Subject: Painting robot with a two-station table

We are a contract finishing company. We build our own paint cells and run them in customers' plants. Finding sprayers gets harder every year, so we need a six-axis spray-painting robot on a pedestal, with a two-station swing table. One station is loaded by hand while the other is painted. We expect to need 60 a year.

The work is small metal and plastic parts on hangers, spread over a circle of at least 700 mm, with 10 kg of parts on each fixture. The fixture has to turn during painting. People load it at 600 to 850 mm above the floor, and the stations should change places in under 3 seconds. The wrist must reach 1,150 mm from the robot's upright axis. It carries 5 kg at the tool flange, and the elbow carries another 10 kg of paint regulator and hoses. Sideways passes run at 1 m/s, and the gun must return to a taught point within 0.5 mm.

The paint is solvent-based, so everything in the booth must suit a zone 1 explosive atmosphere under IEC 60079. Overspray gets everywhere. The supply is 220 V, 4 kW at most. The controller stands outside the booth and is a separate order.

Our tools fit ISO 9409-1-40-4-M6. We also want to move the arm onto mounts that we already own, which have four M12 threads on a 360 mm circle.

We move cells between sites. The footing must lie within 1.6 by 0.9 m, though the table may swing out beyond it. The whole station must weigh less than 600 kg, and robot and table must not need measuring in again after a move. Our own fitters should be able to change a wrist on site within an hour.

We aim at 40,000 euros a station, built and tested, without the controller.

---

**What a pass and a swap ask for**

With 5 kg at the flange and the arm stretched level, the payload's lever about the shoulder is 525 + 610 + 90 = 1,225 mm, which gives 60 N m. The 10 kg at the elbow adds about 52 N m. With the links' own weight I estimate 300 N m at the shoulder and 76 N m at the elbow.

The gun's tip lies 225 mm ahead of the wrist centre. For the near edge of the work it stands about 0.55 m from the waist, where 1 m/s needs 104 degrees a second.

**Fitting two fixtures round one arm**

A straight beam with a fixture at each end is the obvious table. With the swing axis 345 mm in front of the robot and the spindles 760 mm out, the painted fixture stands 1,105 mm from the waist. The other one would stand 415 mm behind it, where the robot's connectors are. Moving the table forward until the straight beam clears the robot puts the painted fixture near 2 m, out of reach.

So the two arms meet at 126 degrees. Each has its own loading place, 615 mm to one side of the robot. The waiting fixture is 810 mm across and clears the robot's foot by about 60 mm.

The arms pass under the robot. The pedestal's column therefore stands behind the waist axis and its head reaches forward over the table. Its underside is 587 mm up, 10 mm above the arms. The hangers' sockets end at 725 mm, a comfortable loading height.

Pedestal and drive box share one floor plate, 1,450 by 800 by 15 mm, so the two keep their relation when the cell moves.

**One drive, used four times**

Waist, shoulder, elbow and swing share one layout: a motor beside the axis of a hollow cycloidal reducer, driving it through gears of 25 and 51 teeth. A motor in line with the reducer saves the gears, but it blocks the bore and puts the cables out in the spray. Here the harness runs through a 32 mm tube on the axis.

The ratio is 59 × 51 / 25 = 120.4, and 3,000 rpm gives 150 degrees a second. At the shoulder, 4.1 N m × 120.4 × 0.8 = 395 N m, within the reducer's 412 N m. At the elbow the smaller reducer's 167 N m sets the limit.

The pinion can't be much smaller. At module 1.5, 20 teeth would leave 0.5 mm between the keyway's corners and the tooth root; 25 leave 4.2 mm.

Tooth play shrinks this far up the train. 0.2 mm at 38.25 mm radius, divided by 59, is 0.14 mm at the gun's tip with the arm stretched.

**A wrist that comes off**

Roll, pitch and flange use strain-wave units of 50:1, driven by belts. The pitch and flange motors lie head to tail across the fork, each with its belt under its own cover. Pitch is rated at 11 N m, which holds 5 kg at 224 mm from its axis, or 134 mm beyond the flange, a little less with the wrist's own weight. The flange's 3.5 N m allows the load to sit 71 mm off centre.

**Solvent outside, motors inside**

Flameproof motors throughout would be simple, but heavy. The table's 1 kW unit weighs about 9 kg, and an ordinary 1 kW servo with brake 3.7 kg. The arm therefore uses ordinary servos in a sealed housing held at least 50 Pa above the booth. Air enters at the wrist and returns through the hollow joints. Before power comes on, 15 L/min for 15 minutes passes 225 L through an estimated 40 L.

The table would be hard to seal, and the robot doesn't have to carry its motors. It gets flameproof motors and antistatic belts.

**Cables that twist**

In the arm, the bundle is clamped on both sides of each main joint, with the slack between. Roll is the worst case: 185 degrees over 0.63 m is 294 degrees a metre, and the cable is rated for 360. The motor leads are thin-wall robot cable, because the whole bundle has to pass the bores.

**Where travel ends**

The waist turns 170 degrees each way, then a steel tooth meets another on a polyurethane pad. The drive's peak of 910 N m at 104 mm is 8.7 kN. On a tooth 16 mm wide and 9.4 mm thick, loaded 7.5 mm above its root, that is about 280 MPa, which S355 stands. In an overrun at full speed the teeth bend, which spares the reducer. Whether they still stop the arm isn't shown: its energy has to be worked out, and teeth and pad enlarged if they can't absorb it. Shoulder and elbow have dowelled stops with pads, and the table has rubber-like buffers.

**Processes for sixty a year**

This volume doesn't pay for dies. Base, turret, upper arm and elbow housing are sand-cast, with 1 degree of draft, mostly 4 mm inside radii and walls of 7 to 14 mm. Base and turret are ductile iron, because their weight doesn't load the shoulder. The large pieces beyond are aluminium. The upper arm is a closed box of 135 by 73 mm with 8 mm walls. The shoulder's peak of 1,030 N m stresses it to about 10 MPa, so castability sets the wall.

Pedestal, drive box and swing arms are laser-cut and welded S235. They are stress relieved before their seats are milled, so the seats stay true. Most round parts are turned. Motors, reducers, belts, bearings and connectors are bought.

**Building and mending**

Pedestal and table go on the floor plate first, then the braces that tie them together. The waist is built on its plate, covered by the turret and set into the base. Upper arm, elbow and forearm follow, then the harness while the arm's covers are off. The wrist is built on a bench and joined next, and the covers follow.

To change a wrist, a fitter takes out six screws in the forearm tube and draws the wrist forward on its slack cables. He then frees a clamp, four keyed plugs, an air tube and an earth lead. The waist motor comes out through a hatch in the turret's side.

**Against the brief**

- Wrist reach, 1,150 mm: met, 1,300 mm (160 + 525 + 615).
- 5 kg at the flange: met on rated torque, 300 of 395 N m at the shoulder and 76 of 167 at the elbow, with the links' weights estimated.
- 10 kg at the elbow: met. The drives bear it, and the elbow housing has a pad at its rear with four M6 threads in a 50 mm square. With the load 100 mm out, the upper two screws pull 98 N each. The threads are blind and leave 5 mm of metal, which keeps the purged room tight.
- Sideways passes at 1 m/s: met, 1.4 m/s at 0.55 m from the waist.
- Return within 0.5 mm: to be tested. The waist's gears can take 0.14 mm of it; the reducers' own lost motion has to be asked of their maker and added.
- Hanger circle, 700 mm: met, 780 mm.
- 10 kg on a fixture that turns: met. All of it on one tip gives 38 N m, or 49 MPa in the 20 mm pin, whose S355 yields at 345.
- Loading height, 600 to 850 mm: met, 725 mm.
- Swap under 3 s: to be tested. 126 degrees at 90 a second takes 1.4 s, plus ramps.
- Footing, 1,600 by 900 mm: met, 1,450 by 800 mm.
- Mass under 600 kg: to be weighed. I estimate 536 to 576 kg, 6 kg of it in the braces described below.
- No measuring in after a move: to be tested. The common floor plate keeps robot and table together, but it is only 15 mm thick and is anchored round the pedestal alone. Over a hollow in the floor, the plate by itself would let the painted fixture sink by an estimated 5 mm. Two braces of 100 by 10 mm steel therefore tie the drive box to the pedestal's column. A loaded table that hangs free asks about 1.4 kN m of them. At 220 mm above the plate that is 3.2 kN a brace, and 60 MPa in its foot. Where the floor is high, the plate is packed with shims before its anchors are tightened, because they can pull harder than the braces bear.
- 220 V: met by all nine motors. 4 kW: to be tested. The motors' ratings add up to 4.85 kW, so the controller must not run them all at full load together.
- Zone 1: to be tested and certified.
- Overspray: to be tested. Seals and purge air keep it out of the arm, but the table has only covers and hooded vents.
- Tool flange and foot circle: met, four M6 on 40 mm and four holes for M12 on 360 mm.
- Wrist change within an hour: to be tested.
- 40,000 euros: not costed; suppliers' prices have to be gathered before release. The shared gear stage, sand castings and welded plate serve it.

Some weak spots stay open. Every cold start waits 15 minutes for the purge, and the buyer has yet to say whether that will do. Stops and pads are renewed after an overrun. If the gun strikes something sideways with the arm folded back, the waist's peak torque could overload the four M4 screws that hold the wrist, and sooner still the four M3 screws behind the tool flange. The gun's stalk therefore has a neck of 10 mm, which gives way at 58 N m at most. The M3 screws then get up to 75 N m and the M4 screws 250 N m, where even class 8.8 stands about 100 and 590. After such a blow the stalk is renewed and the flange gearbox's bearing checked. Other tools need a neck of their own. The waist pad takes 42 MPa at the drive's peak, which needs a test, and a larger pad if this one fails. If the table runs into its buffer at full speed, a fixture comes within an estimated 27 mm of the base. The loading places lie beside the robot, so the cell needs guarding there. Safe loading during painting is missed until each has an interlocked gate: while it is open, the swing and that station's spindle stay stopped, and a safe axis limit in the controller keeps the arm away. How far the gates must stand from the arms has to be worked out from the swing's stopping time, and their switches must suit zone 1. The model below has no gates yet, and they hold up its release.

design.py (build123d, millimetres) builds the pieces and their assembly, and ends with product, the parts list, where each made piece names the folder of its shop programs. Part 1 of 5:

FILE: design.py
"""Six-axis spray-painting robot on a pedestal, with a two-station swing table.

The arm points toward -x in its own frames, and its upper arm lies on the -y side."""

import math
from collections import namedtuple
from functools import cache
from types import SimpleNamespace as Sizes

from build123d import *


# ---------------------------------------------------------------- axes
axes = Sizes(foot=670, ahead=160, shoulder=520, upper_arm=525, rise=80, forearm=610, flange=90)
pose = Sizes(waist=22, shoulder=11, elbow=-11, roll=8, pitch=-22, swing=52, stars=(35, -16))
limits = Sizes(waist=(-170, 170), shoulder=(-135, 90), elbow=(-80, 168), roll=(-185, 185), pitch=(-120, 120), flange=(-360, 360))

# ---------------------------------------------------------------- shop standards
PITCH = {3: 0.5, 4: 0.7, 5: 0.8, 6: 1, 8: 1.25, 10: 1.5, 12: 1.75, 16: 1.5, 20: 1.5}  # M16 and M20 are the round connectors' fine threads
CLEAR = {3: 3.4, 4: 4.5, 5: 5.5, 6: 6.6, 8: 9, 10: 11, 12: 13}
HEAD = {3: 5.5, 4: 7, 5: 8.5, 6: 10, 8: 13, 10: 16, 12: 18}
SEAT = {3: 6, 4: 8, 5: 10, 6: 11, 8: 15, 10: 18, 12: 25}
draft = 1.0  # on the castings' walls
blend = 4  # radius in a casting's inside corners
slip = 0.04  # off the diameter of a pilot
skim = 1  # how deep a seat is milled into a plate after welding
seated = 0.006  # on the journal that holds a bearing's inner ring, k5; outer rings slide in H7 bores
lead = 0.5  # lead-in chamfer
edge_break = 0.3  # taken off the cut edges that a hand meets, before painting
washers = {8: Sizes(bore=8.4, d=16, t=1.6), 10: Sizes(bore=10.5, d=20, t=2), 12: Sizes(bore=13, d=24, t=2.5)}  # ISO 7089
lock_washers = {4: Sizes(bore=4.3, d=8, t=0.5), 8: Sizes(bore=8.4, d=15, t=0.8)}  # DIN 6798 A, pressed flat
lug = Sizes(bore=4.3, d=8, t=0.8, barrel=4.4, start=6, end=12)  # DIN 46234 ring terminal
gasket_t = 1
squeezed = 0.8  # what is left of a gasket's thickness
# At an axis's zero, a gauge plate fits a notch in each link (J1 to J4), or a pin goes through one link into the other (J5, J6)
zero = Sizes(w=5, depth=3, pin=4, pin_in=5, waist=105, roll=90, pitch_r=35.5, flange_r=21)
pad = Sizes(t=7, h=13, w=16)  # polyurethane on the stop of J1

# ---------------------------------------------------------------- main drives
# A drive's z runs from the reducer's mounting face toward its output, and its x toward the motor.
large = Sizes(flange=190, flange_t=22, pilot=160, nose=150, out=130, face=40, case_pcd=176, case_m=8, out_pcd=100, out_m=10)
small = Sizes(flange=145, flange_t=18, pilot=122, nose=116, out=100, face=36, case_pcd=135, case_m=6, out_pcd=76, out_m=8)
drive = Sizes(rear=24, wall=20, recess=3, ratio=59, shaft=50, bore=38, dowel=8, case_screws=12, out_screws=8)
diamond_pin = Sizes(shank=10, short=1, tight=0.02, play=0.02, land=0.2, flank=30)  # clocks a piece that a pilot or a round dowel locates; land as a share of the diameter, flank in degrees
pin_collar = Sizes(over=2, t=1.8, seat_over=3, seat_depth=2)  # over the pin's diameter; it lies in a counterbore, shut in by the mating face
gears = Sizes(module=1.5, pinion=25, wheel=51, backlash=0.1, wheel_w=14, wheel_z=-44, wheel_bore=46, wheel_play=0.02, wheel_key=8, pinion_w=16, hub=32, hub_l=12, pinion_z=-57)
gears.centres = gears.module * (gears.pinion + gears.wheel) / 2
gear_case = Sizes(d=120, t=40, lobe=41, corner=8, spigot=90, spigot_l=2, room=84, room_l=26, pinion_room=46, pinion_room_l=36.5, pcd=104, plugs=24)
gear_case.back = -drive.rear - gear_case.t
cable_tube = Sizes(d=36, bore=32, length=100, seat=gear_case.t - gear_case.room_l, play=0.06, seal_z=28, mouth=1)
gear_clip = Sizes(groove=43.5, groove_w=1.85, d=53, t=1.75, gap=4, shaft_end=5)  # DIN 471, for a shaft of 46
frame_80 = Sizes(side=80, flange_t=8, pilot=70, pilot_l=3, pcd=90, m=5, shaft=19, shaft_l=35, key=6, brake=32, encoder=24, plug=12)
frame_60 = Sizes(side=60, flange_t=6, pilot=50, pilot_l=3, pcd=70, m=4, shaft=11, shaft_l=26, key=0, brake=28, encoder=20, plug=7)
frame_38 = Sizes(side=38, flange_t=8, pilot=30, pilot_l=2.5, pcd=45, m=3, shaft=8, shaft_l=14, key=0, brake=22, encoder=16, plug=4.6)
servos = {"Waist": (frame_80, 136), "Shoulder": (frame_80, 148), "Elbow": (frame_80, 122), "Roll": (frame_60, 100), "Wrist": (frame_38, 100)}

# ---------------------------------------------------------------- wrist drives
roll_unit = Sizes(flange=90, flange_t=10, body=70, body_l=22, boss=54, boss_l=20, out=56, face=26, shaft=30, shaft_l=42, end=30, end_l=20, bore=21, pcd=81, m=4, screws=8, out_pcd=44, out_m=5, out_screws=6)
pitch_unit = Sizes(flange=62, flange_t=13, body=50, body_l=9, boss=24, boss_l=15, out=43, face=11.5, shaft=8, shaft_l=26, end=8, end_l=10, bore=0, pcd=56, m=3, screws=6, out_pcd=28, out_m=3, out_screws=6)
flange_unit = Sizes(flange=50, flange_t=6, body=34, body_l=16, boss=32, boss_l=32, out=26, face=23, shaft=8, shaft_l=48, end=6, end_l=12.5, bore=0, pcd=42, m=3, screws=4, out_pcd=18, out_m=3, out_screws=4)
wave_ratio = 50
pulleys = {
    "Roll motor pulley": Sizes(pitch=3, teeth=30, bore=frame_60.shaft, w=13, flanges=2, hub=22, hub_l=7, m=4, screw_l=5, key=None),
    "Roll pulley": Sizes(pitch=3, teeth=45, bore=roll_unit.end, w=13, flanges=1, hub=40, hub_l=7, m=4, screw_l=5, key=None),
    "Wrist pulley": Sizes(pitch=3, teeth=20, bore=frame_38.shaft, w=9, flanges=2, hub=0, hub_l=0, m=3, screw_l=4, key=None),
    "Wrist input pulley": Sizes(pitch=3, teeth=20, bore=pitch_unit.end, w=9, flanges=1, hub=0, hub_l=0, m=3, screw_l=4, key=None),
    "Spin motor pulley": Sizes(pitch=5, teeth=20, bore=14, w=18, flanges=2, hub=26, hub_l=8, m=4, screw_l=6, key=Sizes(w=5, h=5, seat=3, length=18)),
    "Spindle pulley": Sizes(pitch=5, teeth=60, bore=25, w=18, flanges=1, hub=45, hub_l=8, m=4, screw_l=10, key=Sizes(w=8, h=7, seat=4, length=22)),
}
flat = 0.5  # depth of the flat under a set screw
mitre = Sizes(module=1, teeth=20, face=4, bore=flange_unit.end, hub=16, back=20, screw_z=16)
shim = Sizes(bore=6.1, d=12, t=0.5)  # DIN 988; one behind each mitre gear is picked to set the backlash
e_clip = Sizes(groove=6, groove_w=0.75, d=12, t=0.7, gap=5.3)  # DIN 6799
circlip = Sizes(groove=33, groove_w=1.6, d=40.8, t=1.5, gap=3)  # DIN 471, for a shaft of 35
bearings = {"6813": (65, 85, 10), "16007": (35, 62, 9), "688": (8, 16, 5), "6005": (25, 47, 12)}
seals = {"Waist seal": (230, 248, 10), "Roll seal": (70, 85, 8), "Pitch seal": (50, 62, 5), "Flange seal": (26, 34, 4), "Tube seal": (35, 47, 7)}

# ---------------------------------------------------------------- base
base = Sizes(foot=300, foot_t=30, foot_corner=20, r=139.5, top=264, wall=10.5, top_r=123, mouth=220, deck=223, deck_t=20, deck_r=116, deck_bore=60,
             rear=215, rear_w=210, rear_wall=14, window=(120, 80), window_z=175, passage=(140, 60, 188), bolt_pcd=360, dowel_pcd=320, dowel_angle=135, purge_pcd=190, jacks=(95, 132))
seal_ring = Sizes(d=271, t=13, crown=15, gap=1, pcd=259, screws=12)
waist_plate = Sizes(d=230, spigot=192, spigot_l=3, pcd=212)
seal_ring.bore = waist_plate.d + 2 * seal_ring.gap
stop = Sizes(r=104, w=pad.w, screws=16, let_in=7, foot=18, grip=8, seat=13.5, h=32, tooth=2.6, root=1)  # screws and tooth in degrees either side
box = Sizes(w=190, h=185, length=100, corner=8, wall=6, floor=8, room_corner=25, boss=4, z=152, window=(110, 56), window_y=25, screws=(136, 132), plate_t=8, rib=7,
            inlet=(35, 70), earth=(-25, 70), exhaust=(60, -38))
board = Sizes(w=104, h=52, t=1.6, y=-42, holes=(94, 42), plus=11, cells=(10, -10), plug=(44, 0))
socket = Sizes(pitch=50, w=43, flange=113, body=93.5, h=29, hood=76, holes=(32, 103), opening=(35, 86), gland_z=84)  # size 16B heavy-duty connector
code_pin = Sizes(d=5, h=10, m=3, stud=5, corners=(27, 71), codes=((0, 1), (1, 2), (0, 2)))  # each socket has pins in two corners, and its plug in the other two
hood = Sizes(rear=178, w=200, h=73, clear=140, wall=4, room_w=120, room_h=58, corner=7, screws=(150, 82), switch=159, outlet=(156, 40), tail=14, vent=(-45, 22), socket=(-40, 46))

# ---------------------------------------------------------------- turret and arm
turret = Sizes(r=118, neck=150, wall=8, rim_t=25, notch=90, drum=101, near=60, far=150, far_t=18, cheek=58, tail=(55, 78), opening=18,
               brow=(-150, 238, 92), back=(18, 180, 101), chin=146, ports=(25, 166))
turret.z = base.top + seal_ring.crown + seal_ring.gap
turret.axis = axes.shoulder - turret.z
hatch = Sizes(x=43, z=162, w=112, h=204, r=42, wall=12, face=121, inset=2, screw_inset=7, t=3)
lid = Sizes(inset=3, t=14, pocket=9, edge=3, screw_inset=11)
arm = Sizes(w=135, outer=155, inner=80, parting=118, wall=8, edge=6, flare=40, window=(44, 27), way=131.5, deck_bore=48)
shoulder_hub = Sizes(r=103, z=0, mount=turret.near, reducer=large, skirt=194, room=170, deck_t=17, clip=70, earth=-52, cap=198, cap_pcd=184, flare=(90, 45, 92),
                     stop=300, stop_top=56, pad_t=16, dowel_l=28, turns=limits.shoulder, notch=270, ledge=Sizes(r=64, h=10))
elbow_hub = Sizes(r=84, z=axes.upper_arm, mount=68, reducer=small, skirt=150, room=132, deck_t=13, clip=-52, cap=162, cap_pcd=146, flare=(76, 30, 62),
                  stop=120, stop_top=40, pad_t=12, dowel_l=20, turns=[-a for a in limits.elbow[::-1]], notch=90)
hub_stop = Sizes(half=27, dowels=6, play=1, past=0.5, corner=6.5)  # half, dowels and past in degrees
cap = Sizes(t=8, edge=5, spigot_l=6, skin=4, cord=2, groove=(2.7, 1.6), pry=(8, 14, 2))
elbow = Sizes(half=66, pad=elbow_hub.mount, pad_r=76, front=180, front_t=16, rear=117, bottom=85, chin=(168, 8), slope=0.66, round=60, wall=7, edge=10, far_t=12, opening=16, sill=144, bore=100)
elbow_cover = Sizes(inset=2, flange_t=5, flange_w=12, wall=4, h=56, low=22, knee=-10, edge=7)
regulator = Sizes(w=74, t=12, z=40, screws=50)  # the pad for the paint regulator, at the elbow housing's rear
roll_motor = Sizes(x=-135, y=26.2, z=24, t=4, foot=160.5, foot_z=(16, 54), screws=(-154, 24, 46), belt_x=-153.5)
collar = Sizes(flange=132, flange_t=8, d=104, length=72, spigot_l=4, seat=8, float=0.4, pcd=118)
collar.bearing = collar.length - seals["Roll seal"][2] - collar.float - bearings["6813"][2]
fore_hub = Sizes(floor=8, bore=54, way=24, spigot_l=24, recess=2)
roll_tube = Sizes(d=19, bore=17, start=-38)
tube = Sizes(d=86, bore=76, start=73, screws=6, screw_in=12)
adapter = Sizes(t=4, spigot_l=24, bore=52, screws=(30, 56.6), web=6, way=10, plugs=32, earth=30, dowels=62, dowel=4, dowel_in=6)
wrist_plug = Sizes(m=16, thread_l=8, length=45)
lance = Sizes(d=4, wall=0.5, r=21.5, length=82, seat=5, m=8, fitting=9, fitting_l=14)
fork = Sizes(r=40, rear=134, rear_h=33, corner=2, half=63.5, slot=27, web=28, chamber=52, room=(41, 48), room_r=10.5, travel=2, seat=48, unit=36,
             motors=(66, 106.5), way=20, way_z=14.5, bearing=37, lip=1, seat_lead=0.3, cover_t=3, cover_edge=1.5, cover_screws=((46, 31), (129, 28.3)), gasket_t=0.5, pulley=53)
tube.end = axes.forearm - elbow.front - fork.rear - adapter.t
pitch_body = Sizes(half=26, block=30, nose=50, nose_d=50, room=36, floor=18.5)
trunnion = Sizes(inner=22, flange=seals["Pitch seal"][0], flange_t=7, pcd=43, shoulder=37, end=50, bore=13, journal=bearings["16007"][0] + seated, seat=bearings["688"][1])
nose_cap = Sizes(start=pitch_body.nose + flange_unit.flange_t, length=20)
tool_flange = Sizes(d=50, t=13, pcd=40, recess=25, recess_l=4, pin=6)  # ISO 9409-1-40-4-M6
stalk = Sizes(flange=56, flange_t=6, d=26, length=78, neck=10, neck_l=10, pin=16, pin_l=18)
gun = Sizes(block=(34, 30, 37), cap=26, tip=57, screw_z=9)

# ---------------------------------------------------------------- harness
# Each clamp has the size of the bundle that it grips; the harness clip is wider than the arm's bundle, and only guides it.
harness_clip = Sizes(cable=26, t=1.5, w=12, screw=20)
trunk_clamp, table_clamp, arm_clamp, wrist_clamp, tube_clamp = (Sizes(cable=d, t=2, w=12, screw=screw) for d, screw in ((21, 18), (20, 18), (16, 15), (11, 13), (8, 11)))
# A bracket's clamps lie at these distances along its leg, and their screws to one side of its middle.
bracket_t = 3
harness_bracket = Sizes(w=30, foot=22, leg=60, screws=(8, 14), aside=9, clamp=52, off_axis=19)
elbow_bracket = Sizes(w=30, foot=51, leg=92, screws=harness_bracket.screws, aside=9, clamp=26, clip=84, riser=43)
wrist_bracket = Sizes(w=20, foot=14.5, leg=108, screws=(5.5, 10), aside=5, clamp=100, off_axis=22)
forearm_plug = Sizes(d=harness_clip.cable, half=28, sleeve=19, spigot=17, spigot_l=12)

# ---------------------------------------------------------------- floor plate, pedestal and table
floor = Sizes(left=-960, right=490, w=800, t=15, anchor=18, anchors=(410, 700))
pedestal = Sizes(left=20, right=330, w=300, t=12, back_t=8, skin=6, top_t=15, top_stock=3, nose=-160, under=587, slant=(-120, 616))
angle = Sizes(t=10, r=12, h=111, foot=135, length=306, bolts=174, bolt_h=67, bolt_out=75, gusset_t=8)
brace = Sizes(t=10, r=12, h=100, z=228, foot=44, length=300, foot_bolt=26, bolts=(44, 68), bolt_x=260)
table = Sizes(x=-345, left=-750, right=-180, w=446, top=295, top_t=15, end_t=8, sole_t=20, panel_t=2, lug=(110, 310), bolt_y=270, plug_y=-190, plugs=(225, 150, 80), jack=(25, 50, 35), jack_gap=15)
terminals = Sizes(w=75, h=190, z=152, floor=-24, rim=19, lid_t=12, wall=4, corner=5, screws=(62, 178), boss=5, strip=(16, 160, 30), glands=(63, 30, -2, -72))
neck = Sizes(d=120, flange=140, flange_t=12, bore=50, spigot=70, spigot_l=3)
hub = Sizes(d=300, wall=8, bottom=390, floor_t=12, lid_t=4, spread=126, way=22, way_z=445)
beam = Sizes(w=190, bottom=410, top=577, chamfer=32, length=850, t=2, channel_t=6, channel_h=80, screws=(185, 388, 591, 794), screw_z=430, spindle=760, belt=288.2, belt_z=558, lead=10)
vent = Sizes(x=472, w=115, h=135, deep=50, bottom=405, slot=(8, 40), slots=5, pitch=15, slot_z=512)
swing_stop = Sizes(r=120, bar=(50, 25), h=72, buffer=50, buffer_l=30, buffer_z=47, stud=20, past=1)  # past in degrees
swing_motor = Sizes(side=frame_80.side, axis=85, body=100, length=230, glands=(20, -20), gland=(20, 24))
spin_motor = Sizes(side=60, axis=78, body=76, length=190, glands=(0,), gland=(22, 24), pilot=40, pcd=52, shaft_l=29)
spin = Sizes(z=538, t=5, w=130, upright=45, foot=110, screws=(72, 138), screw_y=55, travel=6, rib_y=40)  # the motor's bracket
bearing_case = Sizes(flange=100, flange_t=10, d=66, h=116, shoulder=25, pcd=84, cap_t=3, cap_pcd=57)
spindle = Sizes(middle=30, top=628, collar=48, collar_h=22, hub=50, hub_h=60, pin=20, pin_in=28)
cross_pin = Sizes(d=6, bore=3.6, length=45, slot=(6.1, 8))  # ISO 8752
star = Sizes(top=717, bar=(12, 20), tip=390, inner=160, block=30, block_h=28, hanger=8, hanger_in=22, screw_z=17)


# ---------------------------------------------------------------- outlines and hole patterns
def polar(r, degrees):
    return Vector(r * math.cos(math.radians(degrees)), r * math.sin(math.radians(degrees)))


def closed(spans):
    """The face inside spans, which are points, chamfers (two points) or arcs (three), joined by lines."""
    edges = []
    for span, after in zip(spans, spans[1:] + spans[:1]):
        if len(span) == 3:
            edges.append(Edge.make_three_point_arc(*span))
        elif len(span) == 2:
            edges.append(Edge.make_line(*span))
        if (after[0] - span[-1]).length > 1e-6:
            edges.append(Edge.make_line(span[-1], after[0]))
    face = Face(Wire(edges))
    return face if face.normal_at().Z > 0 else -face


def outline(corners):
    """A face through corners (x, y) or (x, y, size): a positive size rounds the corner, a negative one chamfers it."""
    spans = []
    for before, corner, after in zip(corners[-1:] + corners[:-1], corners, corners[1:] + corners[:1]):
        p, size = Vector(corner[:2]), corner[2] if len(corner) > 2 else 0
        u, v = (Vector(before[:2]) - p).normalized(), (Vector(after[:2]) - p).normalized()
        half = math.radians(u.get_angle(v)) / 2
        if size > 0:
            reach = size / math.tan(half)
            spans.append([p + u * reach, p + (u + v).normalized() * (size / math.sin(half) - size), p + v * reach])
        else:
            spans.append([p - u * size, p - v * size] if size else [p])
    return closed(spans)


def oblong(w, h, r=0, x=0, y=0):
    return outline([(x + i * w / 2, y + j * h / 2, r) for i, j in ((-1, -1), (1, -1), (1, 1), (-1, 1))])


def disc(d, x=0, y=0):
    return Face(Wire.make_circle(d / 2)).translate((x, y, 0))


def sector(inner, outer, half, middle=0):
    """A part of a ring, half an angle either side of its middle."""
    return closed([[polar(r, middle + s * k * half) for k in (-1, 0, 1)] for r, s in ((outer, 1), (inner, -1))])


def zero_notch(inner, outer, degrees):
    return Rot(0, 0, degrees) * oblong(outer - inner, zero.w, zero.w / 2, x=(inner + outer) / 2)


def wrap(circles, inset=0):
    """The face inside a band that runs anticlockwise round circles (x, y, r)."""
    normals = []
    for (x, y, r), (u, v, s) in zip(circles, circles[1:] + circles[:1]):
        normals.append(math.degrees(math.atan2(v - y, u - x) - math.acos((r - s) / math.hypot(u - x, v - y))))
    return closed([[Vector(x, y) + polar(r - inset, a + k * ((b - a) % 360) / 2) for k in range(3)]
                   for (x, y, r), a, b in zip(circles, normals[-1:] + normals[:-1], normals)])


def shifted(path, by):
    """A path of corners, moved sideways to its left."""
    points = [Vector(p[:2]) for p in path]
    sides = [Vector(0, 0, 1).cross(b - a).normalized() for a, b in zip(points, points[1:])]
    return [tuple(p + (a + b) * (by / (1 + a.dot(b))))[:2] for p, a, b in zip(points, sides[:1] + sides, sides + sides[-1:])]


def inset(corners, by):
    """An anticlockwise convex outline, drawn in on all sides."""
    moved = shifted(corners[-1:] + corners + corners[:1], by)[1:-1]
    return [(*p, max(c[2] - by, 3)) for p, c in zip(moved, corners)]


def bent(path, t, r):
    """The section of a sheet that lies to the left of path, with inside radius r."""
    points = [Vector(p) for p in path]
    lefts = [(b - a).cross(c - b).Z > 0 for a, b, c in zip(points, points[1:], points[2:])]
    right = [0, *(r + t * left for left in lefts), 0]
    left = [0, *(r + t * (not left) for left in lefts), 0]
    return outline([(*p, k) for p, k in zip(path, right)] + [(*p, k) for p, k in zip(shifted(path, t), left)][::-1])


def side(y):
    """The x-z plane at y; it extrudes toward -y."""
    return Plane.XZ.offset(-y)


def level(z):
    return Plane.XY.offset(z)


UP, DOWN, NEAR, FAR, FRONT, REAR = Rot(0, 0, 0), Rot(180, 0, 0), Rot(90, 0, 0), Rot(-90, 0, 0), Rot(0, -90, 0), Rot(0, 90, 0)
HANGING = (Align.CENTER, Align.CENTER, Align.MAX)
STANDING = (Align.CENTER, Align.CENTER, Align.MIN)


def facing(way, points):
    return [Pos(*p) * way for p in points]


def ring(pcd, count, z, way=UP, start=0, frame=Location()):
    return [frame * Pos(*tuple(polar(pcd / 2, start + 360 * k / count))[:2], z) * way for k in range(count)]


def corners(w, h, z, way=UP, x=0, y=0):
    return facing(way, [(x + i * w / 2, y + j * h / 2, z) for i, j in ((-1, -1), (1, -1), (1, 1), (-1, 1))])


def radial(d, z, angles):
    return [Rot(0, 0, a) * Pos(d / 2, 0, z) * REAR for a in angles]


# A place is the middle of a hole's mouth, with z pointing out of the metal.
Holes = namedtuple("Holes", "kind places d depth through seat seat_depth", defaults=(False, 0, 0))


def tapped(places, m, depth, through=False):
    return Holes("tap", places, m, depth, through)


def cleared(places, m, depth, seat_depth=0):
    return Holes("drill", places, CLEAR[m], depth, True, SEAT[m] * bool(seat_depth), seat_depth)


def sunk(places, m, depth, below=0):
    return Holes("sink", places, CLEAR[m], depth, True, 2.24 * m + 2 * below, below)


def drilled(places, d, depth, through=True):
    return Holes("drill", places, d, depth, through)


def reamed(places, d, depth, through=False):
    return Holes("ream", places, d, depth, through)


def collared(places, d, depth, through=False):
    """Reamed for a diamond pin, and counterbored for its collar."""
    return Holes("ream", places, d, depth, through, d + pin_collar.seat_over, pin_collar.seat_depth)


def pilot(h):
    """Diameter and depth of the drilled hole that a tap or reamer follows."""
    return (h.d - PITCH[h.d], h.depth + 2.5 * PITCH[h.d]) if h.kind == "tap" else (h.d - 0.2, h.depth + 0.5)


def cut_holes(holes):
    """Cuts a table of holes into the piece that is being built."""
    for h in holes.values():
        with Locations(*h.places):
            Cylinder(h.d / 2, h.depth, align=HANGING, mode=Mode.SUBTRACT)
            if h.kind in ("tap", "ream") and not h.through:
                Cylinder(pilot(h)[0] / 2, pilot(h)[1], align=HANGING, mode=Mode.SUBTRACT)
            if h.kind == "sink":
                with Locations((0, 0, 0.2)):
                    Cone(h.d / 2, h.seat / 2 + 0.2, (h.seat - h.d) / 2 + 0.2, align=HANGING, mode=Mode.SUBTRACT)
            elif h.seat:
                Cylinder(h.seat / 2, h.seat_depth, align=HANGING, mode=Mode.SUBTRACT)


def turn(profile, mode=Mode.ADD, frame=Location()):
    """Revolves corners (r, z) about z, in the piece that is being built."""
    revolve(frame * Rot(0, 0, 37) * (Plane.XZ * outline(profile)), Axis.Z.located(frame), mode=mode)


def socket_bore(d, z, depth, frame=Location(), lead=lead):
    """A bore that opens toward +z at z, with its lead-in."""
    turn([(0, z), (d / 2 + lead, z), (d / 2, z - lead), (d / 2, z - depth), (0, z - depth)], Mode.SUBTRACT, frame)


def inside_corners(part):
    """The edges at which two faces meet in a hollow."""
    hollow, faces = [], [(face, face.edges()) for face in part.faces()]
    for edge in part.edges():
        normals = [face.normal_at(edge @ 0.5) for face, edges in faces if edge in edges]
        if len(normals) == 2 and normals[0].dot(normals[1]) < 0.97 and part.is_inside(edge @ 0.5 + (normals[0] - normals[1]).normalized() * 0.3):
            hollow.append(edge)
    return hollow


def plate(face, t, holes=None, windows=()):
    with BuildPart() as part:
        extrude(face, t)
        for window in windows:
            extrude(window, t, mode=Mode.SUBTRACT)
        cut_holes(holes or {})
    return part.part


def turned(profile, holes=None, notches=()):
    with BuildPart() as part:
        turn(profile)
        for notch_floor in notches:
            extrude(notch_floor, zero.depth, mode=Mode.SUBTRACT)
        cut_holes(holes or {})
    return part.part


# ---------------------------------------------------------------- standard parts
@cache
def make_screw(standard, m, length):
    """ISO 4762 cap, 7380 button, 10642 countersunk, 4017 hexagon and 4026 set screws."""
    r, tip = m / 2, -min(0.12 * m, 0.6)
    head = {"ISO4762": [(HEAD[m] / 2, 0), (HEAD[m] / 2, m, -0.1 * m), (0, m)],
            "ISO7380": [(0.95 * m, 0), (0.95 * m, 0.1 * m), (0.75 * m, 0.38 * m), (0.4 * m, 0.55 * m), (0, 0.55 * m)],
            "ISO10642": [(1.12 * m, 0), (0, 0)]}.get(standard, [(0, 0)])
    with BuildPart() as screw:
        turn([(0, -length), (r, -length, tip), (r, -0.62 * m if standard == "ISO10642" else 0), *head])
        if standard == "ISO4017":
            with BuildSketch():
                RegularPolygon(HEAD[m] / 2, 6, major_radius=False)
            extrude(amount=0.63 * m)
        else:
            with BuildSketch(level(head[-1][1])):
                RegularPolygon({"ISO4762": 0.4, "ISO4026": 0.25}.get(standard, 0.31) * m, 6, major_radius=False)
            extrude(amount=-0.4 * m, mode=Mode.SUBTRACT)
    return screw.part


def make_washer(w):
    return plate(disc(w.d), w.t, windows=[disc(w.bore)])


def make_clip(c):
    """A circlip or E-clip as it sits in its groove, open toward +x."""
    return plate(disc(c.d), c.t, windows=[disc(c.groove), oblong(c.d, c.gap, x=c.d / 2)])


def groove_for(clip, r, z):
    """The corners of a clip's groove in a rising profile."""
    return [(r, z), (clip.groove / 2, z), (clip.groove / 2, z + clip.groove_w), (r, z + clip.groove_w)]


def make_lug():
    """Its crimped barrel points toward -y."""
    with BuildPart() as terminal:
        extrude(disc(lug.d), lug.t)
        extrude(oblong(3, lug.end - 1, y=(1 - lug.end) / 2), lug.t)
        extrude(side(-lug.start) * oblong(lug.barrel, lug.barrel, 1, y=lug.barrel / 2), lug.end - lug.start)
        extrude(disc(lug.bore), lug.t, mode=Mode.SUBTRACT)
    return terminal.part


def make_key(w, h, length):
    """DIN 6885 form A; it lies along x."""
    with BuildPart() as key:
        with BuildSketch():
            SlotOverall(length - 0.2, w - 0.02)
        extrude(amount=h)
    return key.part


@cache
def make_dowel(d, length):
    return turned([(0, 0), (d / 2, 0, -0.6), (d / 2, length, -0.6), (0, length)])


@cache
def make_diamond_pin(d, shank=diamond_pin.shank, collar=True):
    """Its round shank, above z = 0, is pressed in. Its head bears on two lands, toward +y and -y, and is free along x, the line to the pilot or the round dowel."""
    p, r = diamond_pin, d / 2
    head, length, half_land = r - p.play / 2, shank - p.short, p.land * r
    reach = math.sqrt(head**2 - half_land**2) + half_land / math.tan(math.radians(p.flank))
    waist = reach * math.tan(math.radians(p.flank))
    with BuildPart() as pin:
        turn([(0, -length), (head, -length, -r / 4), (head, 0), (0, 0)])
        extrude(outline([(waist, 0), (0, reach), (-waist, 0), (0, -reach)]), -length, mode=Mode.INTERSECT)
        turn([(0, 0), (r + p.tight / 2, 0), (r + p.tight / 2, shank, -0.6), (0, shank)])
        if collar:
            extrude(level(pin_collar.seat_depth) * disc(d + pin_collar.over), -pin_collar.t)
    return pin.part


@cache
def make_bearing_ring(number, outer):
    bore, d, w = bearings[number]
    race = (bore + 0.32 * (d - bore)) / 2
    return turned([(race + 0.1, 0), (d / 2, 0, -0.3), (d / 2, w, -0.3), (race + 0.1, w)] if outer else [(bore / 2, 0, -0.3), (race, 0), (race, w), (bore / 2, w, -0.3)])


def make_lip_seal(name):
    bore, d, w = seals[name]
    r, heel = bore / 2, bore / 2 + (d - bore) / 6
    return turned([(d / 2, 0, -0.3), (d / 2, w, -0.3), (heel, w), (r, 0.45 * w), (r, 0.3 * w), (heel, 0.2 * w), (heel + 0.5, 0.7 * w), (d / 2 - 0.2 * w, 0.7 * w), (d / 2 - 0.2 * w, 0)])


def cap_ring_bore(h):
    return h.room - 2 * cap.groove[1]


def make_o_ring(h):
    with BuildPart() as o_ring:
        Torus((cap_ring_bore(h) + cap.cord) / 2, cap.cord / 2)
    return o_ring.part


# ---------------------------------------------------------------- servo motors: flange face on z = 0, plugs toward +y
def servo_holes(f):
    if f is frame_38:
        return {"flange": tapped(ring(f.pcd, 4, 0, start=45), f.m, 7)}
    return {"flange": cleared(ring(f.pcd, 4, -f.flange_t, DOWN, 45), f.m, f.flange_t)}


def servo_section(f, less=0):
    """The square body, with its corners cut back for the flange screws."""
    return oblong(f.side - less, f.side - less, -0.07 * f.side if f is frame_38 else -0.33 * f.side + less)


def servo_plugs(name):
    """Where the power and the encoder lead leave a motor."""
    f, length = servos[name]
    if f is frame_38:
        return [(0, f.side / 2 + f.plug / 2, -fork.seat)] * 2
    return [(0, f.side / 2 + f.plug / 2, -length + f.encoder + f.brake + 12), (0, 0.41 * f.side + f.plug / 2, -length + f.encoder / 2)]


def make_servo_stator(name):
    f, length = servos[name]
    end = length - f.brake - f.encoder
    with BuildPart() as stator:
        extrude(oblong(f.side, f.side, -0.07 * f.side), -f.flange_t)
        extrude(level(-f.flange_t) * servo_section(f), f.flange_t - end)
        extrude(disc(f.pilot - slip), f.pilot_l)
        with Locations(servo_plugs(name)[0]):
            Box(0.25 * f.side, f.plug, min(f.side / 3, 16))
        extrude(level(f.pilot_l) * disc(f.shaft + 0.1), -end - f.pilot_l, mode=Mode.SUBTRACT)
        extrude(level(-f.flange_t - 4) * disc(0.55 * f.side + 1), f.flange_t + 10 - end, mode=Mode.SUBTRACT)
        cut_holes(servo_holes(f))
    return stator.part


def make_servo_rotor(name):
    f, length = servos[name]
    end, r, magnet = length - f.brake - f.encoder, f.shaft / 2, 0.275 * f.side
    with BuildPart() as rotor:
        turn([(0, f.shaft_l), (r, f.shaft_l, -0.3), (r, -f.flange_t - 4.2), (magnet, -f.flange_t - 4.2), (magnet, 6.2 - end), (r, 6.2 - end), (r, 8 - length), (0, 8 - length)])
        extrude(level(f.pilot_l + 1) * oblong(2, f.shaft, x=-r - 1 + flat), f.shaft_l, mode=Mode.SUBTRACT)
        if f.key:
            extrude(level(9) * oblong(f.key, f.key - 0.02, x=r - 0.5), f.shaft_l - 11)
    return rotor.part


def make_servo_brake(name):
    f, length = servos[name]
    with BuildPart() as brake:
        extrude(level(f.encoder - length) * servo_section(f, 0.05 * f.side), f.brake)
        extrude(level(f.encoder - length) * disc(f.shaft + 0.4), f.brake, mode=Mode.SUBTRACT)
    return brake.part


def make_servo_encoder(name):
    f, length = servos[name]
    top = f.encoder - length
    with BuildPart() as encoder:
        turn([(0, -length), (0.41 * f.side, -length, 3), (0.41 * f.side, top), (f.shaft / 2 + 0.2, top), (f.shaft / 2 + 0.2, 7 - length), (0, 7 - length)])
        if f is not frame_38:
            with Locations(Pos(servo_plugs(name)[1]) * Pos(0, -1, 0)):
                Box(0.2 * f.side, f.plug + 2, 12)
    return encoder.part


# ---------------------------------------------------------------- hollow cycloidal reducers
def case_ring(s, z=0, way=UP, frame=Location()):
    return ring(s.case_pcd, drive.case_screws, z, way, 180 / drive.case_screws, frame)


def out_ring(s, z=0, way=UP, frame=Location()):
    return ring(s.out_pcd, drive.out_screws, z, way, 180 / drive.out_screws, frame)


def gear_case_ring(z):
    return ring(gear_case.pcd, 6, z, DOWN)[1:]


def stop_dowels(s, z, frame=Location()):
    return [frame * Pos(polar(s.case_pcd / 2 - 2, k * hub_stop.dowels) + Vector(0, 0, z)) for k in (-1, 1)]


def stop_diamond(s, frame):
    """The round dowel takes the stop's blow; the second pin only keeps the stop from turning about it."""
    return stop_dowels(s, s.flange_t, frame)[1] * Rot(0, 0, 90) * DOWN


def reducer_holes(s):
    h = shoulder_hub if s is large else elbow_hub
    return {"case": cleared(case_ring(s, s.flange_t), s.case_m, s.flange_t), "gear case": tapped(gear_case_ring(-drive.rear), 5, 12),
            "stop dowels": reamed(stop_dowels(s, s.flange_t, Rot(0, 0, h.stop)), s.case_m, h.dowel_l / 2)}


def output_holes(s):
    return {"link": tapped(out_ring(s, s.face), s.out_m, 20), "dowel": reamed(ring(s.out_pcd, 1, s.face), drive.dowel, 10)}


def make_reducer_case(s):
    rear, inner, seat, body = -drive.rear, s.out / 2 + 0.05, drive.shaft / 2 + 0.05, (s.pilot - slip) / 2
    return turned([(seat, rear + 2.5), (gear_case.spigot / 2, rear + 2.5), (gear_case.spigot / 2, rear, -lead), (body, rear, -1), (body, 0), (s.flange / 2, 0, -lead),
                   (s.flange / 2, s.flange_t, -lead), ((s.nose - slip) / 2, s.flange_t), ((s.nose - slip) / 2, s.face - 4, -1), (inner, s.face - 4), (inner, -8), (seat, -8)], reducer_holes(s))


def make_reducer_output(s):
    r, seat, bore, seal = (s.out - slip) / 2, drive.shaft / 2 + 0.05, drive.bore / 2, seals["Tube seal"][1] / 2
    return turned([(seat, -7.9), (r, -7.9), (r, s.face, -lead), (seal, s.face, -lead), (seal, cable_tube.seal_z), (bore, cable_tube.seal_z), (bore, 20), (seat, 20)], output_holes(s))


def make_reducer_input():
    """The centre gear slides on over its key, and stands between a shoulder and a circlip."""
    r, seat, bore, shoulder = drive.shaft / 2, (gears.wheel_bore - gears.wheel_play) / 2, drive.bore / 2, gears.wheel_z + gears.wheel_w
    end = gears.wheel_z - gear_clip.shaft_end
    with BuildPart() as shaft:
        turn([(bore, end), (seat, end, -lead), *groove_for(gear_clip, seat, gears.wheel_z - gear_clip.groove_w), (seat, shoulder), (r, shoulder), (r, 19.9), (bore, 19.9)])
        extrude(level(gears.wheel_z + 1) * oblong(4, gears.wheel_key - 0.02, x=gears.wheel_bore / 2 + 0.5), gears.wheel_w - 2)
    return shaft.part


# ---------------------------------------------------------------- strain-wave units: z runs from the flange's front face toward the output
def wave_ring(s, z, way=UP, frame=Location()):
    return ring(s.pcd, s.screws, z, way, 180 / s.screws, frame)


def wave_out_ring(s, z, way=UP, frame=Location()):
    return ring(s.out_pcd, s.out_screws, z, way, 180 / s.out_screws, frame)


def wave_holes(s):
    return {"case": cleared(wave_ring(s, -s.flange_t, DOWN), s.m, s.flange_t)}


def wave_out_holes(s):
    return {"link": tapped(wave_out_ring(s, s.face), s.out_m, 2 * s.out_m + 1)}


def make_wave_case(s):
    seat, inner, floor_z = s.shaft / 2 + 0.05, s.out / 2 + 0.05, 2 - s.flange_t
    boss, flange, body = (s.boss - slip) / 2, (s.flange - slip) / 2, (s.body - slip) / 2
    return turned([(seat, -s.boss_l), (boss, -s.boss_l, -lead), (boss, -s.flange_t), (flange, -s.flange_t, -lead), (flange, 0, -lead), (body, 0), (body, s.body_l, -lead),
                   (inner, s.body_l), (inner, floor_z), (seat, floor_z)], wave_holes(s))


def make_wave_output(s):
    r, rear, cup = (s.out - slip) / 2, 2.1 - s.flange_t, s.face - 2 * s.out_m - 4
    return turned([(r - 1.5, rear), (r, rear), (r, s.face, -lead), (s.bore / 2, s.face), (s.bore / 2, cup), (r - 1.5, cup)], wave_out_holes(s))


def make_wave_generator(s):
    r, rear, cup, cam = s.shaft / 2, 2.1 - s.flange_t, s.face - 2 * s.out_m - 4.1, s.out / 2 - 1.6
    shoulder = [(s.end / 2, s.end_l - s.shaft_l), (r, s.end_l - s.shaft_l)] * (s.end < s.shaft)
    with BuildPart() as generator:
        turn([(s.bore / 2, -s.shaft_l), (s.end / 2, -s.shaft_l, -0.3), *shoulder, (r, rear), (cam, rear), (cam, cup), (s.bore / 2, cup)])
        extrude(level(-s.shaft_l) * oblong(2, s.end, x=-s.end / 2 - 1 + flat), s.end_l, mode=Mode.SUBTRACT)
    return generator.part


# ---------------------------------------------------------------- pulleys, belts and mitre gears: the set screw points in from -x
def pulley_r(p):
    return p.pitch * p.teeth / (2 * math.pi) - 0.12 * p.pitch


def pulley_holes(p):
    reach = p.hub / 2 or pulley_r(p)
    return {"set screw": tapped(radial(2 * reach, -(p.w + p.hub_l) / 2 if p.hub else 0, [180]), p.m, reach - p.bore / 2 + 0.6, True)}


@cache
def make_pulley(name):
    """An HTD pulley; the middle of its teeth lies on z = 0, its hub and its first flange toward -z."""
    p = pulleys[name]
    r, rim, half = pulley_r(p), 1, p.w / 2
    with BuildPart() as pulley:
        with BuildSketch():
            Circle(r)
            with PolarLocations(r - 0.08 * p.pitch, p.teeth):
                Circle(0.3 * p.pitch, mode=Mode.SUBTRACT)
        extrude(amount=half, both=True)
        for z in (-half, half - rim)[:p.flanges]:
            extrude(level(z) * disc(2 * r + p.pitch + 0.6), rim)
        if p.hub:
            extrude(level(-half) * disc(p.hub), -p.hub_l)
        extrude(disc(p.bore + 0.02), p.w + p.hub_l, both=True, mode=Mode.SUBTRACT)
        if p.key:
            top = p.bore / 2 + p.key.h - p.key.seat + 0.3
            extrude(oblong(top, p.key.w, x=top / 2), p.w + p.hub_l, both=True, mode=Mode.SUBTRACT)
        cut_holes(pulley_holes(p))
    return pulley.part


def make_belt(first, second, centres, w):
    # A toothed belt from a pulley at the origin to one on +x
    circles = [(0, 0, pulley_r(pulleys[first])), (centres, 0, pulley_r(pulleys[second]))]
    with BuildPart() as belt:
        extrude(wrap(circles, -0.4 * pulleys[first].pitch), w / 2, both=True)
        extrude(wrap(circles, -0.01), w / 2, both=True, mode=Mode.SUBTRACT)
    return belt.part


MITRE_HOLES = {"set screw": tapped(radial(mitre.hub, mitre.screw_z, [180]), 3, (mitre.hub - mitre.bore) / 2 + 0.6, True)}


def make_mitre_gear():
    """The cone's apex is the origin."""
    m, cone = mitre.module, mitre.module * mitre.teeth / math.sqrt(2)
    near = 1 - mitre.face / cone
    flank = [(0.95 * m, -1.3 * m), (0.92 * m, -0.6 * m), (0.73 * m, 0), (0.53 * m, 0.5 * m), (0.27 * m, m)]
    tooth = flank + [(-u, v) for u, v in flank[::-1]]
    root = Vector(cone - 1.25 * m, cone + 1.25 * m) / math.sqrt(2)
    with BuildPart(mode=Mode.PRIVATE) as one:
        loft([Plane((k * cone / math.sqrt(2), 0, k * cone / math.sqrt(2)), (0, 1, 0), (1, 0, 1)) * outline([(k * u, -k * v) for u, v in tooth]) for k in (near, 1)], ruled=True)
    with BuildPart() as gear:
        turn([(mitre.bore / 2 + 0.01, near * root.Y), (near * root.X, near * root.Y), (root.X, root.Y), (mitre.hub / 2, root.Y + root.X - mitre.hub / 2),
              (mitre.hub / 2, mitre.back, -lead), (mitre.bore / 2 + 0.01, mitre.back)])
        with PolarLocations(0, mitre.teeth):
            add(one.part)
        cut_holes(MITRE_HOLES)
    return gear.part


# ---------------------------------------------------------------- the table's flameproof angle drives: output face on z = 0, motor along +x
SPIN_HOLES = {"bracket": tapped(ring(spin_motor.pcd, 4, 0, start=45), 5, 13)}


def glands(m):
    """Where the leads leave a motor's tail."""
    return [Pos(m.side / 2 + m.length, 0, z - m.axis) * REAR for z in m.glands]


def angle_drive(m, head):
    """Adds the gear head, the motor and its glands to the piece that is being built."""
    extrude(head, -m.axis - m.side / 2)
    extrude(Plane.YZ * oblong(m.side / 2, m.side / 2, y=-m.axis), m.side / 2)
    extrude(Plane.YZ.offset(m.side / 2) * oblong(m.body, m.body, -0.1 * m.body, y=-m.axis), m.length)
    for place in glands(m):
        extrude(place * disc(m.gland[0]), m.gland[1])


def make_swing_motor():
    f = frame_80
    with BuildPart() as motor:
        extrude(oblong(f.side, f.side, -0.07 * f.side), -f.flange_t)
        angle_drive(swing_motor, servo_section(f))
        extrude(disc(f.pilot - slip), f.pilot_l)
        extrude(level(f.pilot_l) * disc(f.shaft + 0.1), -30 - f.pilot_l, mode=Mode.SUBTRACT)
        cut_holes(servo_holes(f))
    return motor.part


def make_spin_motor():
    m = spin_motor
    with BuildPart() as motor:
        angle_drive(m, oblong(m.side, m.side, -5))
        extrude(disc(m.pilot - slip), 2)
        extrude(level(2) * disc(pulleys["Spin motor pulley"].bore + 0.1), -32, mode=Mode.SUBTRACT)
        cut_holes(SPIN_HOLES)
    return motor.part


def output_shaft(d, length, key):
    with BuildPart() as shaft:
        turn([(0, -29.9), (d / 2, -29.9), (d / 2, length, -0.3), (0, length)])
        extrude(level(4) * oblong(2, d, x=-d / 2 - 1 + flat), length, mode=Mode.SUBTRACT)
        add(Pos(d / 2 - key.seat, 0, length - 3 - key.length / 2) * REAR * make_key(key.w, key.h, key.length))
    return shaft.part


def make_swing_shaft():
    return output_shaft(frame_80.shaft, frame_80.shaft_l, Sizes(w=frame_80.key, h=frame_80.key, seat=3.5, length=22))


def make_spin_shaft():
    p = pulleys["Spin motor pulley"]
    return output_shaft(p.bore, spin_motor.shaft_l, p.key)


def make_buffer():
    s = swing_stop
    return turned([(0, -s.stud), (4, -s.stud, -lead), (4, 0), (s.buffer / 2, 0), (s.buffer / 2, s.buffer_l, 2), (0, s.buffer_l)])


# ---------------------------------------------------------------- connectors, air fittings and gun
socket.floor = socket.h - 12
table.stud = table.end_t + terminals.wall + 2
SOCKET_HOLES = {"plate": cleared(corners(*socket.holes, 4), 4, 4), "code pins": tapped(corners(*code_pin.corners, socket.floor), code_pin.m, code_pin.stud + 2)}
PLUG_HOLES = {"code pins": tapped(corners(*code_pin.corners, socket.floor + code_pin.h + 1, DOWN), code_pin.m, code_pin.stud + 2)}


def make_socket():
    with BuildPart() as housing:
        extrude(oblong(socket.w, socket.flange, 4), 4)
        extrude(oblong(socket.w, socket.body, 5), socket.h)
        extrude(oblong(socket.opening[0] - 1, socket.opening[1] - 2, 3), -14)
        extrude(level(socket.floor) * oblong(34, 78, 3), socket.h, mode=Mode.SUBTRACT)
        cut_holes(SOCKET_HOLES)
    return housing.part


def make_plug():
    """The hood with its insert; the cable leaves toward -y."""
    half, top = socket.body / 2, socket.h + socket.hood
    with BuildPart() as plug:
        extrude(Plane.YZ * outline([(-half, socket.h), (half, socket.h), (half + 6, socket.h + 12), (half - 4, top, 6), (-half - 8, top, 6), (-half - 8, socket.h + 25)]), socket.w / 2, both=True)
        fillet([e for e in plug.edges() if abs(abs(e.center().X) - socket.w / 2) < 0.01 and e.center().Z > socket.h + 1], 3)
        extrude(level(socket.h) * oblong(33.8, 77.8, 3), socket.floor + 1 - socket.h)
        for place in PLUG_HOLES["code pins"].places:
            extrude(place * oblong(code_pin.d + 3, code_pin.d + 3), code_pin.h, mode=Mode.SUBTRACT)
        cut_holes(PLUG_HOLES)
        turn([(0, 0), (18, 0), (18, 8), (16, 8), (16, 18, 3), (0, 18)], frame=Pos(0, -half - 8, socket.gland_z) * NEAR)
    return plug.part


def make_code_pin():
    p = code_pin
    with BuildPart() as pin:
        turn([(0, -p.stud), (p.m / 2, -p.stud, -0.3), (p.m / 2, 0), (p.d / 2, 0), (p.d / 2, p.h, -lead), (0, p.h)])
        extrude(level(p.h) * oblong(p.d, 0.8), -1.5, mode=Mode.SUBTRACT)
    return pin.part


def make_lever():
    """A locking lever that straddles one end of socket and plug."""
    half = socket.body / 2
    with BuildPart() as lever:
        extrude(Plane.YZ * outline([(half - 24, 10, 5), (half + 10, 10, 8), (half + 10, 48, 8), (half - 24, 48, 5), (half - 24, 38), (half - 8, 35, 3), (half - 8, 23, 3), (half - 24, 20)]), socket.w / 2 + 1.5, both=True)
        extrude(level(5) * oblong(socket.w, socket.body + 17), 50, mode=Mode.SUBTRACT)
    return lever.part


def make_round_plug(elbowed):
    """A round receptacle with its plug. It bears on z = 0, and its stud goes through the drive box's end into the terminal box."""
    with BuildPart() as plug:
        turn([(0, -table.stud), (10, -table.stud, -1), (10, 0), (17, 0), (17, 4), (13, 4), (13, 10), (17, 10, -1), (17, 26, -1), (12, 26), (12, 44), (0, 44)])
        if elbowed:
            turn([(0, -12), (12, -12, 8), (12, 26), (15, 26), (15, 36, -1), (0, 36)], frame=Pos(0, 0, 40) * NEAR)
        else:
            turn([(0, 44), (14, 44, -1), (14, 56, -1), (0, 56)])
    return plug.part


def make_wrist_plug():
    """A keyed M12 receptacle with its plug, screwed in at z = 0."""
    p = wrist_plug
    return turned([(0, -p.thread_l), (p.m / 2, -p.thread_l, -1), (p.m / 2, 0), (10, 0), (10, 3), (6, 3), (6, 8), (7.5, 8, -lead), (7.5, 22, -lead), (6.5, 22), (6.5, p.length, -1.5), (0, p.length)])


def make_forearm_socket():
    """The upper arm's half of the coupling in the wrist's lines; the halves meet on z = 0."""
    p = forearm_plug
    return turned([(0, p.spigot_l), (p.spigot / 2, p.spigot_l), (p.spigot / 2, 0, -lead), (p.d / 2, 0, -lead), (p.d / 2, p.half - 4, -lead), (p.sleeve / 2, p.half - 4), (p.sleeve / 2, p.half, -1), (0, p.half)])


def make_forearm_plug():
    p, spigot = forearm_plug, forearm_plug.spigot / 2 - 0.05
    return turned([(0, -p.half), (p.sleeve / 2, -p.half, -1), (p.sleeve / 2, -p.half / 2), (p.d / 2, -p.half / 2, -lead), (p.d / 2, 0, -lead), (spigot, 0), (spigot, p.spigot_l - 1, -lead), (0, p.spigot_l - 1)])


def make_grommet():
    """Its groove takes the drum's curved wall."""
    r, inner, bore = hub.way / 2, -hub.wall - 0.7, beam.lead / 2 + 0.1
    return turned([(bore, 2), (r + 2, 2, -1), (r + 2, 0), (r, 0), (r, inner), (r + 2, inner), (r + 2, inner - 2, -1), (bore, inner - 2)])


def clip_holes(clip):
    return {"screw": cleared(facing(UP, [(0, clip.screw, clip.t)]), 4, clip.t)}


def make_cable_clip(clip):
    """A P-clip; the cable runs along x."""
    r = clip.cable / 2 + clip.t
    with BuildPart() as part:
        extrude(Plane.YZ * disc(2 * r, y=r), clip.w / 2, both=True)
        extrude(oblong(clip.w, clip.screw + 5, y=(clip.screw + 5) / 2), clip.t)
        extrude(Plane.YZ * disc(clip.cable + 0.02, y=r + 0.02), clip.w / 2, both=True, mode=Mode.SUBTRACT)
        cut_holes(clip_holes(clip))
    return part.part


def bracket_screws(b, frame=Location()):
    """The holes under a bracket's foot."""
    return [frame * Pos(s * b.screws[0], b.screws[1], 0) for s in (-1, 1)]


def bracket_holes(b):
    clamps = [Pos(-b.aside, 0, b.clamp) * NEAR]
    if b is elbow_bracket:
        clamps += [Pos(-b.aside, bracket_t, b.clip) * FAR, Pos(b.aside, b.riser, bracket_t)]
    return {"foot": cleared(bracket_screws(b, Pos(0, 0, bracket_t)), 4, bracket_t), "clamps": tapped(clamps, 4, bracket_t, True)}


def clamp_bracket(b):
    """An angle with its foot along y and its leg along z, from the outer corner."""
    with BuildPart() as part:
        extrude(Plane.YZ * bent([(0, b.leg), (0, 0), (b.foot, 0)], bracket_t, bracket_t), b.w / 2, both=True)
        cut_holes(bracket_holes(b))
    return part.part


def make_harness_bracket():
    # Carries a clamp in the connector box, and one each behind the gear cases of J1 and the swing
    return clamp_bracket(harness_bracket)


def make_elbow_bracket():
    # Stands on J3's gear case, and carries the clamps that end J3's and J4's twist, with the coupling between them
    return clamp_bracket(elbow_bracket)


def make_wrist_bracket():
    # Stands on the wrist adapter, and keeps J4's twist off its plugs
    return clamp_bracket(wrist_bracket)


def make_air_part(d, length, thread_l, bore=0, m=10, tail=0):
    """A fitting or gland with a stud, a hexagon and a round body; a hose tail may follow the stud."""
    with BuildPart() as fitting:
        turn([(0, -thread_l), (m / 2, -thread_l, -lead), (m / 2, 0), (d / 2 - 1, 0), (d / 2 - 1, length, -1), (0, length)])
        with BuildSketch():
            RegularPolygon(d / 2 + 0.5, 6)
        extrude(amount=6)
        if tail:
            extrude(level(-thread_l) * disc(bore + 2), -tail)
        if bore:
            extrude(disc(bore), length, both=True, mode=Mode.SUBTRACT)
    return fitting.part

def make_lance_fitting():
    """Its round body passes between the wrist's plugs; the purge tube is pushed in from above, and the lance is bonded in from below."""
    f, stud, r = lance, adapter.web, lance.d / 2 + 0.025
    bore = f.d / 2 - f.wall
    return turned([(r, -stud), (f.m / 2, -stud, -lead), (f.m / 2, 0), (f.fitting / 2, 0), (f.fitting / 2, f.fitting_l, -lead), (r, f.fitting_l), (r, 2), (bore, 2), (bore, f.seat - stud), (r, f.seat - stud)])


GUN_HOLES = {"set screw": tapped(radial(gun.block[1], gun.screw_z, [90]), 6, (gun.block[1] - stalk.pin) / 2 + 1, True)}


def make_gun():
    # An automatic air spray gun: body, air cap with horns, and nipples for air and paint
    h = gun.block[2]
    with BuildPart() as body:
        extrude(oblong(*gun.block[:2], -4), h)
        turn([(0, h), (gun.cap / 2, h), (gun.cap / 2, h + 10, -1), (9, h + 10), (7, h + 14), (0, h + 14)])
        extrude(Plane.XZ * outline([(-11, h + 9), (11, h + 9), (10, gun.tip), (7, gun.tip), (4, h + 12), (-4, h + 12), (-7, gun.tip), (-10, gun.tip)]), 3, both=True)
        for place, length in ((Pos(gun.block[0] / 2, 0, 27) * REAR, 24), (Pos(-gun.block[0] / 2, 0, 12) * FRONT, 16), (Pos(-gun.block[0] / 2, 0, 28) * FRONT, 10)):
            turn([(0, 0), (6, 0), (6, 4), (4, 4), (4, length - 5), (6.5, length - 5), (6.5, length, -1), (0, length)], frame=place)
        socket_bore(stalk.pin, 0, stalk.pin_l + 1, DOWN)
        cut_holes(GUN_HOLES)
    return body.part


# ---------------------------------------------------------------- the gear stage that J1, J2, J3 and the swing share
def gear_outline(teeth):
    m, pressure = gears.module, math.radians(20)
    r = m * teeth / 2
    base_r, root, tip = r * math.cos(pressure), r - 1.25 * m, r + m

    def half_angle(radius):
        a = math.acos(min(base_r / radius, 1))
        return math.degrees((math.pi * m / 2 - gears.backlash) / (2 * r) + math.tan(pressure) - pressure - math.tan(a) + a)

    low = root + 0.3 * m
    flank = [(low + (tip - low) * k / 2, half_angle(low + (tip - low) * k / 2)) for k in range(3)]
    foot = half_angle(low) + math.degrees(0.25 * m / root)
    spans = []
    for k in range(teeth):
        a = 360 * k / teeth
        spans += [[polar(root, a - foot)], [polar(s, a - b) for s, b in flank], [polar(s, a + b) for s, b in flank[::-1]], [polar(root, a + foot)]]
    return closed(spans)


def keyway(bore, w):
    """DIN 6885: width, and how far its floor lies from the axis."""
    return w, bore / 2 + 2.8


def gear_blank(teeth, bore, z, w, hub_d=0, hub_l=0):
    tip, top = gears.module * (teeth + 2) / 2, z + hub_l + w
    rear = [(hub_d / 2, z, -lead), (hub_d / 2, z + hub_l)] if hub_d else []
    return [(bore / 2, z, -lead), *rear, (tip, z + hub_l), (tip, top), (bore / 2, top, -lead)]


def toothed(blank, teeth, key, holes):
    with BuildPart() as gear:
        turn(blank)
        extrude(gear_outline(teeth), 80, both=True, mode=Mode.INTERSECT)
        extrude(oblong(key[1], key[0], x=key[1] / 2), 80, both=True, mode=Mode.SUBTRACT)
        cut_holes(holes)
    return gear.part


CENTRE_GEAR = gear_blank(gears.wheel, gears.wheel_bore, gears.wheel_z, gears.wheel_w)
PINION = gear_blank(gears.pinion, frame_80.shaft + 0.02, gears.pinion_z, gears.pinion_w, gears.hub, gears.hub_l)
PINION_HOLES = {"set screw": tapped(radial(gears.hub, gears.pinion_z + gears.hub_l / 2, [180]), 5, (gears.hub - frame_80.shaft) / 2 + 0.5, True)}


def make_centre_gear():
    return toothed(CENTRE_GEAR, gears.wheel, keyway(gears.wheel_bore, gears.wheel_key), {})


def make_pinion():
    return toothed(PINION, gears.pinion, keyway(frame_80.shaft, frame_80.key), PINION_HOLES)


case_bracket = Pos(0, harness_bracket.off_axis, gear_case.back) * Rot(0, 180, 0)
GEAR_CASE_HOLES = {
    "reducer screws": cleared(gear_case_ring(gear_case.back), 5, gear_case.t),
    "motor screws": tapped(ring(frame_80.pcd, 4, gear_case.back, DOWN, 45, Pos(gears.centres, 0)), frame_80.m, 10),
    "grease plugs": tapped(facing(DOWN, [(-gear_case.plugs, s * gear_case.plugs, gear_case.back) for s in (-1, 1)]), 8, gear_case.t - gear_case.room_l, True),
    "bracket screws": tapped(bracket_screws(harness_bracket, case_bracket), 4, 9),
}


def gear_case_outline():
    x, y = gears.centres + gear_case.lobe - gear_case.corner, gear_case.lobe - gear_case.corner
    return wrap([(0, 0, gear_case.d / 2), (x, -y, gear_case.corner), (x, y, gear_case.corner)])


def make_gear_case():
    g = gear_case
    back, motor = Pos(0, 0, g.back) * DOWN, Pos(gears.centres, 0, g.back) * DOWN
    with BuildPart() as case:
        extrude(level(g.back) * gear_case_outline(), g.t)
        turn([(0, -drive.rear), ((g.spigot - slip) / 2, -drive.rear), ((g.spigot - slip) / 2, g.spigot_l - drive.rear, -lead), (0, g.spigot_l - drive.rear)])
        socket_bore(g.room, g.spigot_l - drive.rear, g.room_l + g.spigot_l)
        socket_bore(cable_tube.d, 0, g.t, back)
        socket_bore(frame_80.pilot, 0, frame_80.pilot_l + 1, motor)
        extrude(motor * disc(g.pinion_room), -g.pinion_room_l, mode=Mode.SUBTRACT)
        cut_holes(GEAR_CASE_HOLES)
    return case.part


def make_cable_tube():
    # Keeps the harness off the input shaft and the grease in the gears: one end is sealed in with retaining compound, and a lip seal runs on the other
    t = cable_tube
    seat, r = (t.d - t.play) / 2, seals["Tube seal"][0] / 2
    return turned([(t.bore / 2, 0, t.mouth), (seat, 0, -0.3), (seat, t.seat), (r, t.seat + 1), (r, t.length, -0.3), (t.bore / 2, t.length, t.mouth)])


# ---------------------------------------------------------------- base: origin under the middle of the foot
deck_frame = Pos(0, 0, base.deck - drive.recess + large.face) * DOWN
box_frame = Pos(base.rear + gasket_t * squeezed, 0, box.z) * Plane.YZ.location
deck_stop, plate_stop = Rot(0, 0, 180) * Pos(0, 0, base.deck - stop.let_in), Pos(0, 0, stop.let_in - drive.wall) * DOWN


def stop_screws(z, frame=Location()):
    return [frame * Pos(polar(stop.r, s * stop.screws) + Vector(0, 0, z)) for s in (-1, 1)]


def stop_foot(less=0):
    """An arc with round ends: the foot of a J1 stop, and its pocket."""
    half, spans = (stop.w - less) / 2, []
    for s in (1, -1):
        spans += [[polar(stop.r + s * half, s * k * stop.screws) for k in (-1, 0, 1)],
                  [polar(stop.r, s * stop.screws) + polar(s * half, s * stop.screws + 90 * k) for k in range(3)]]
    return closed(spans)
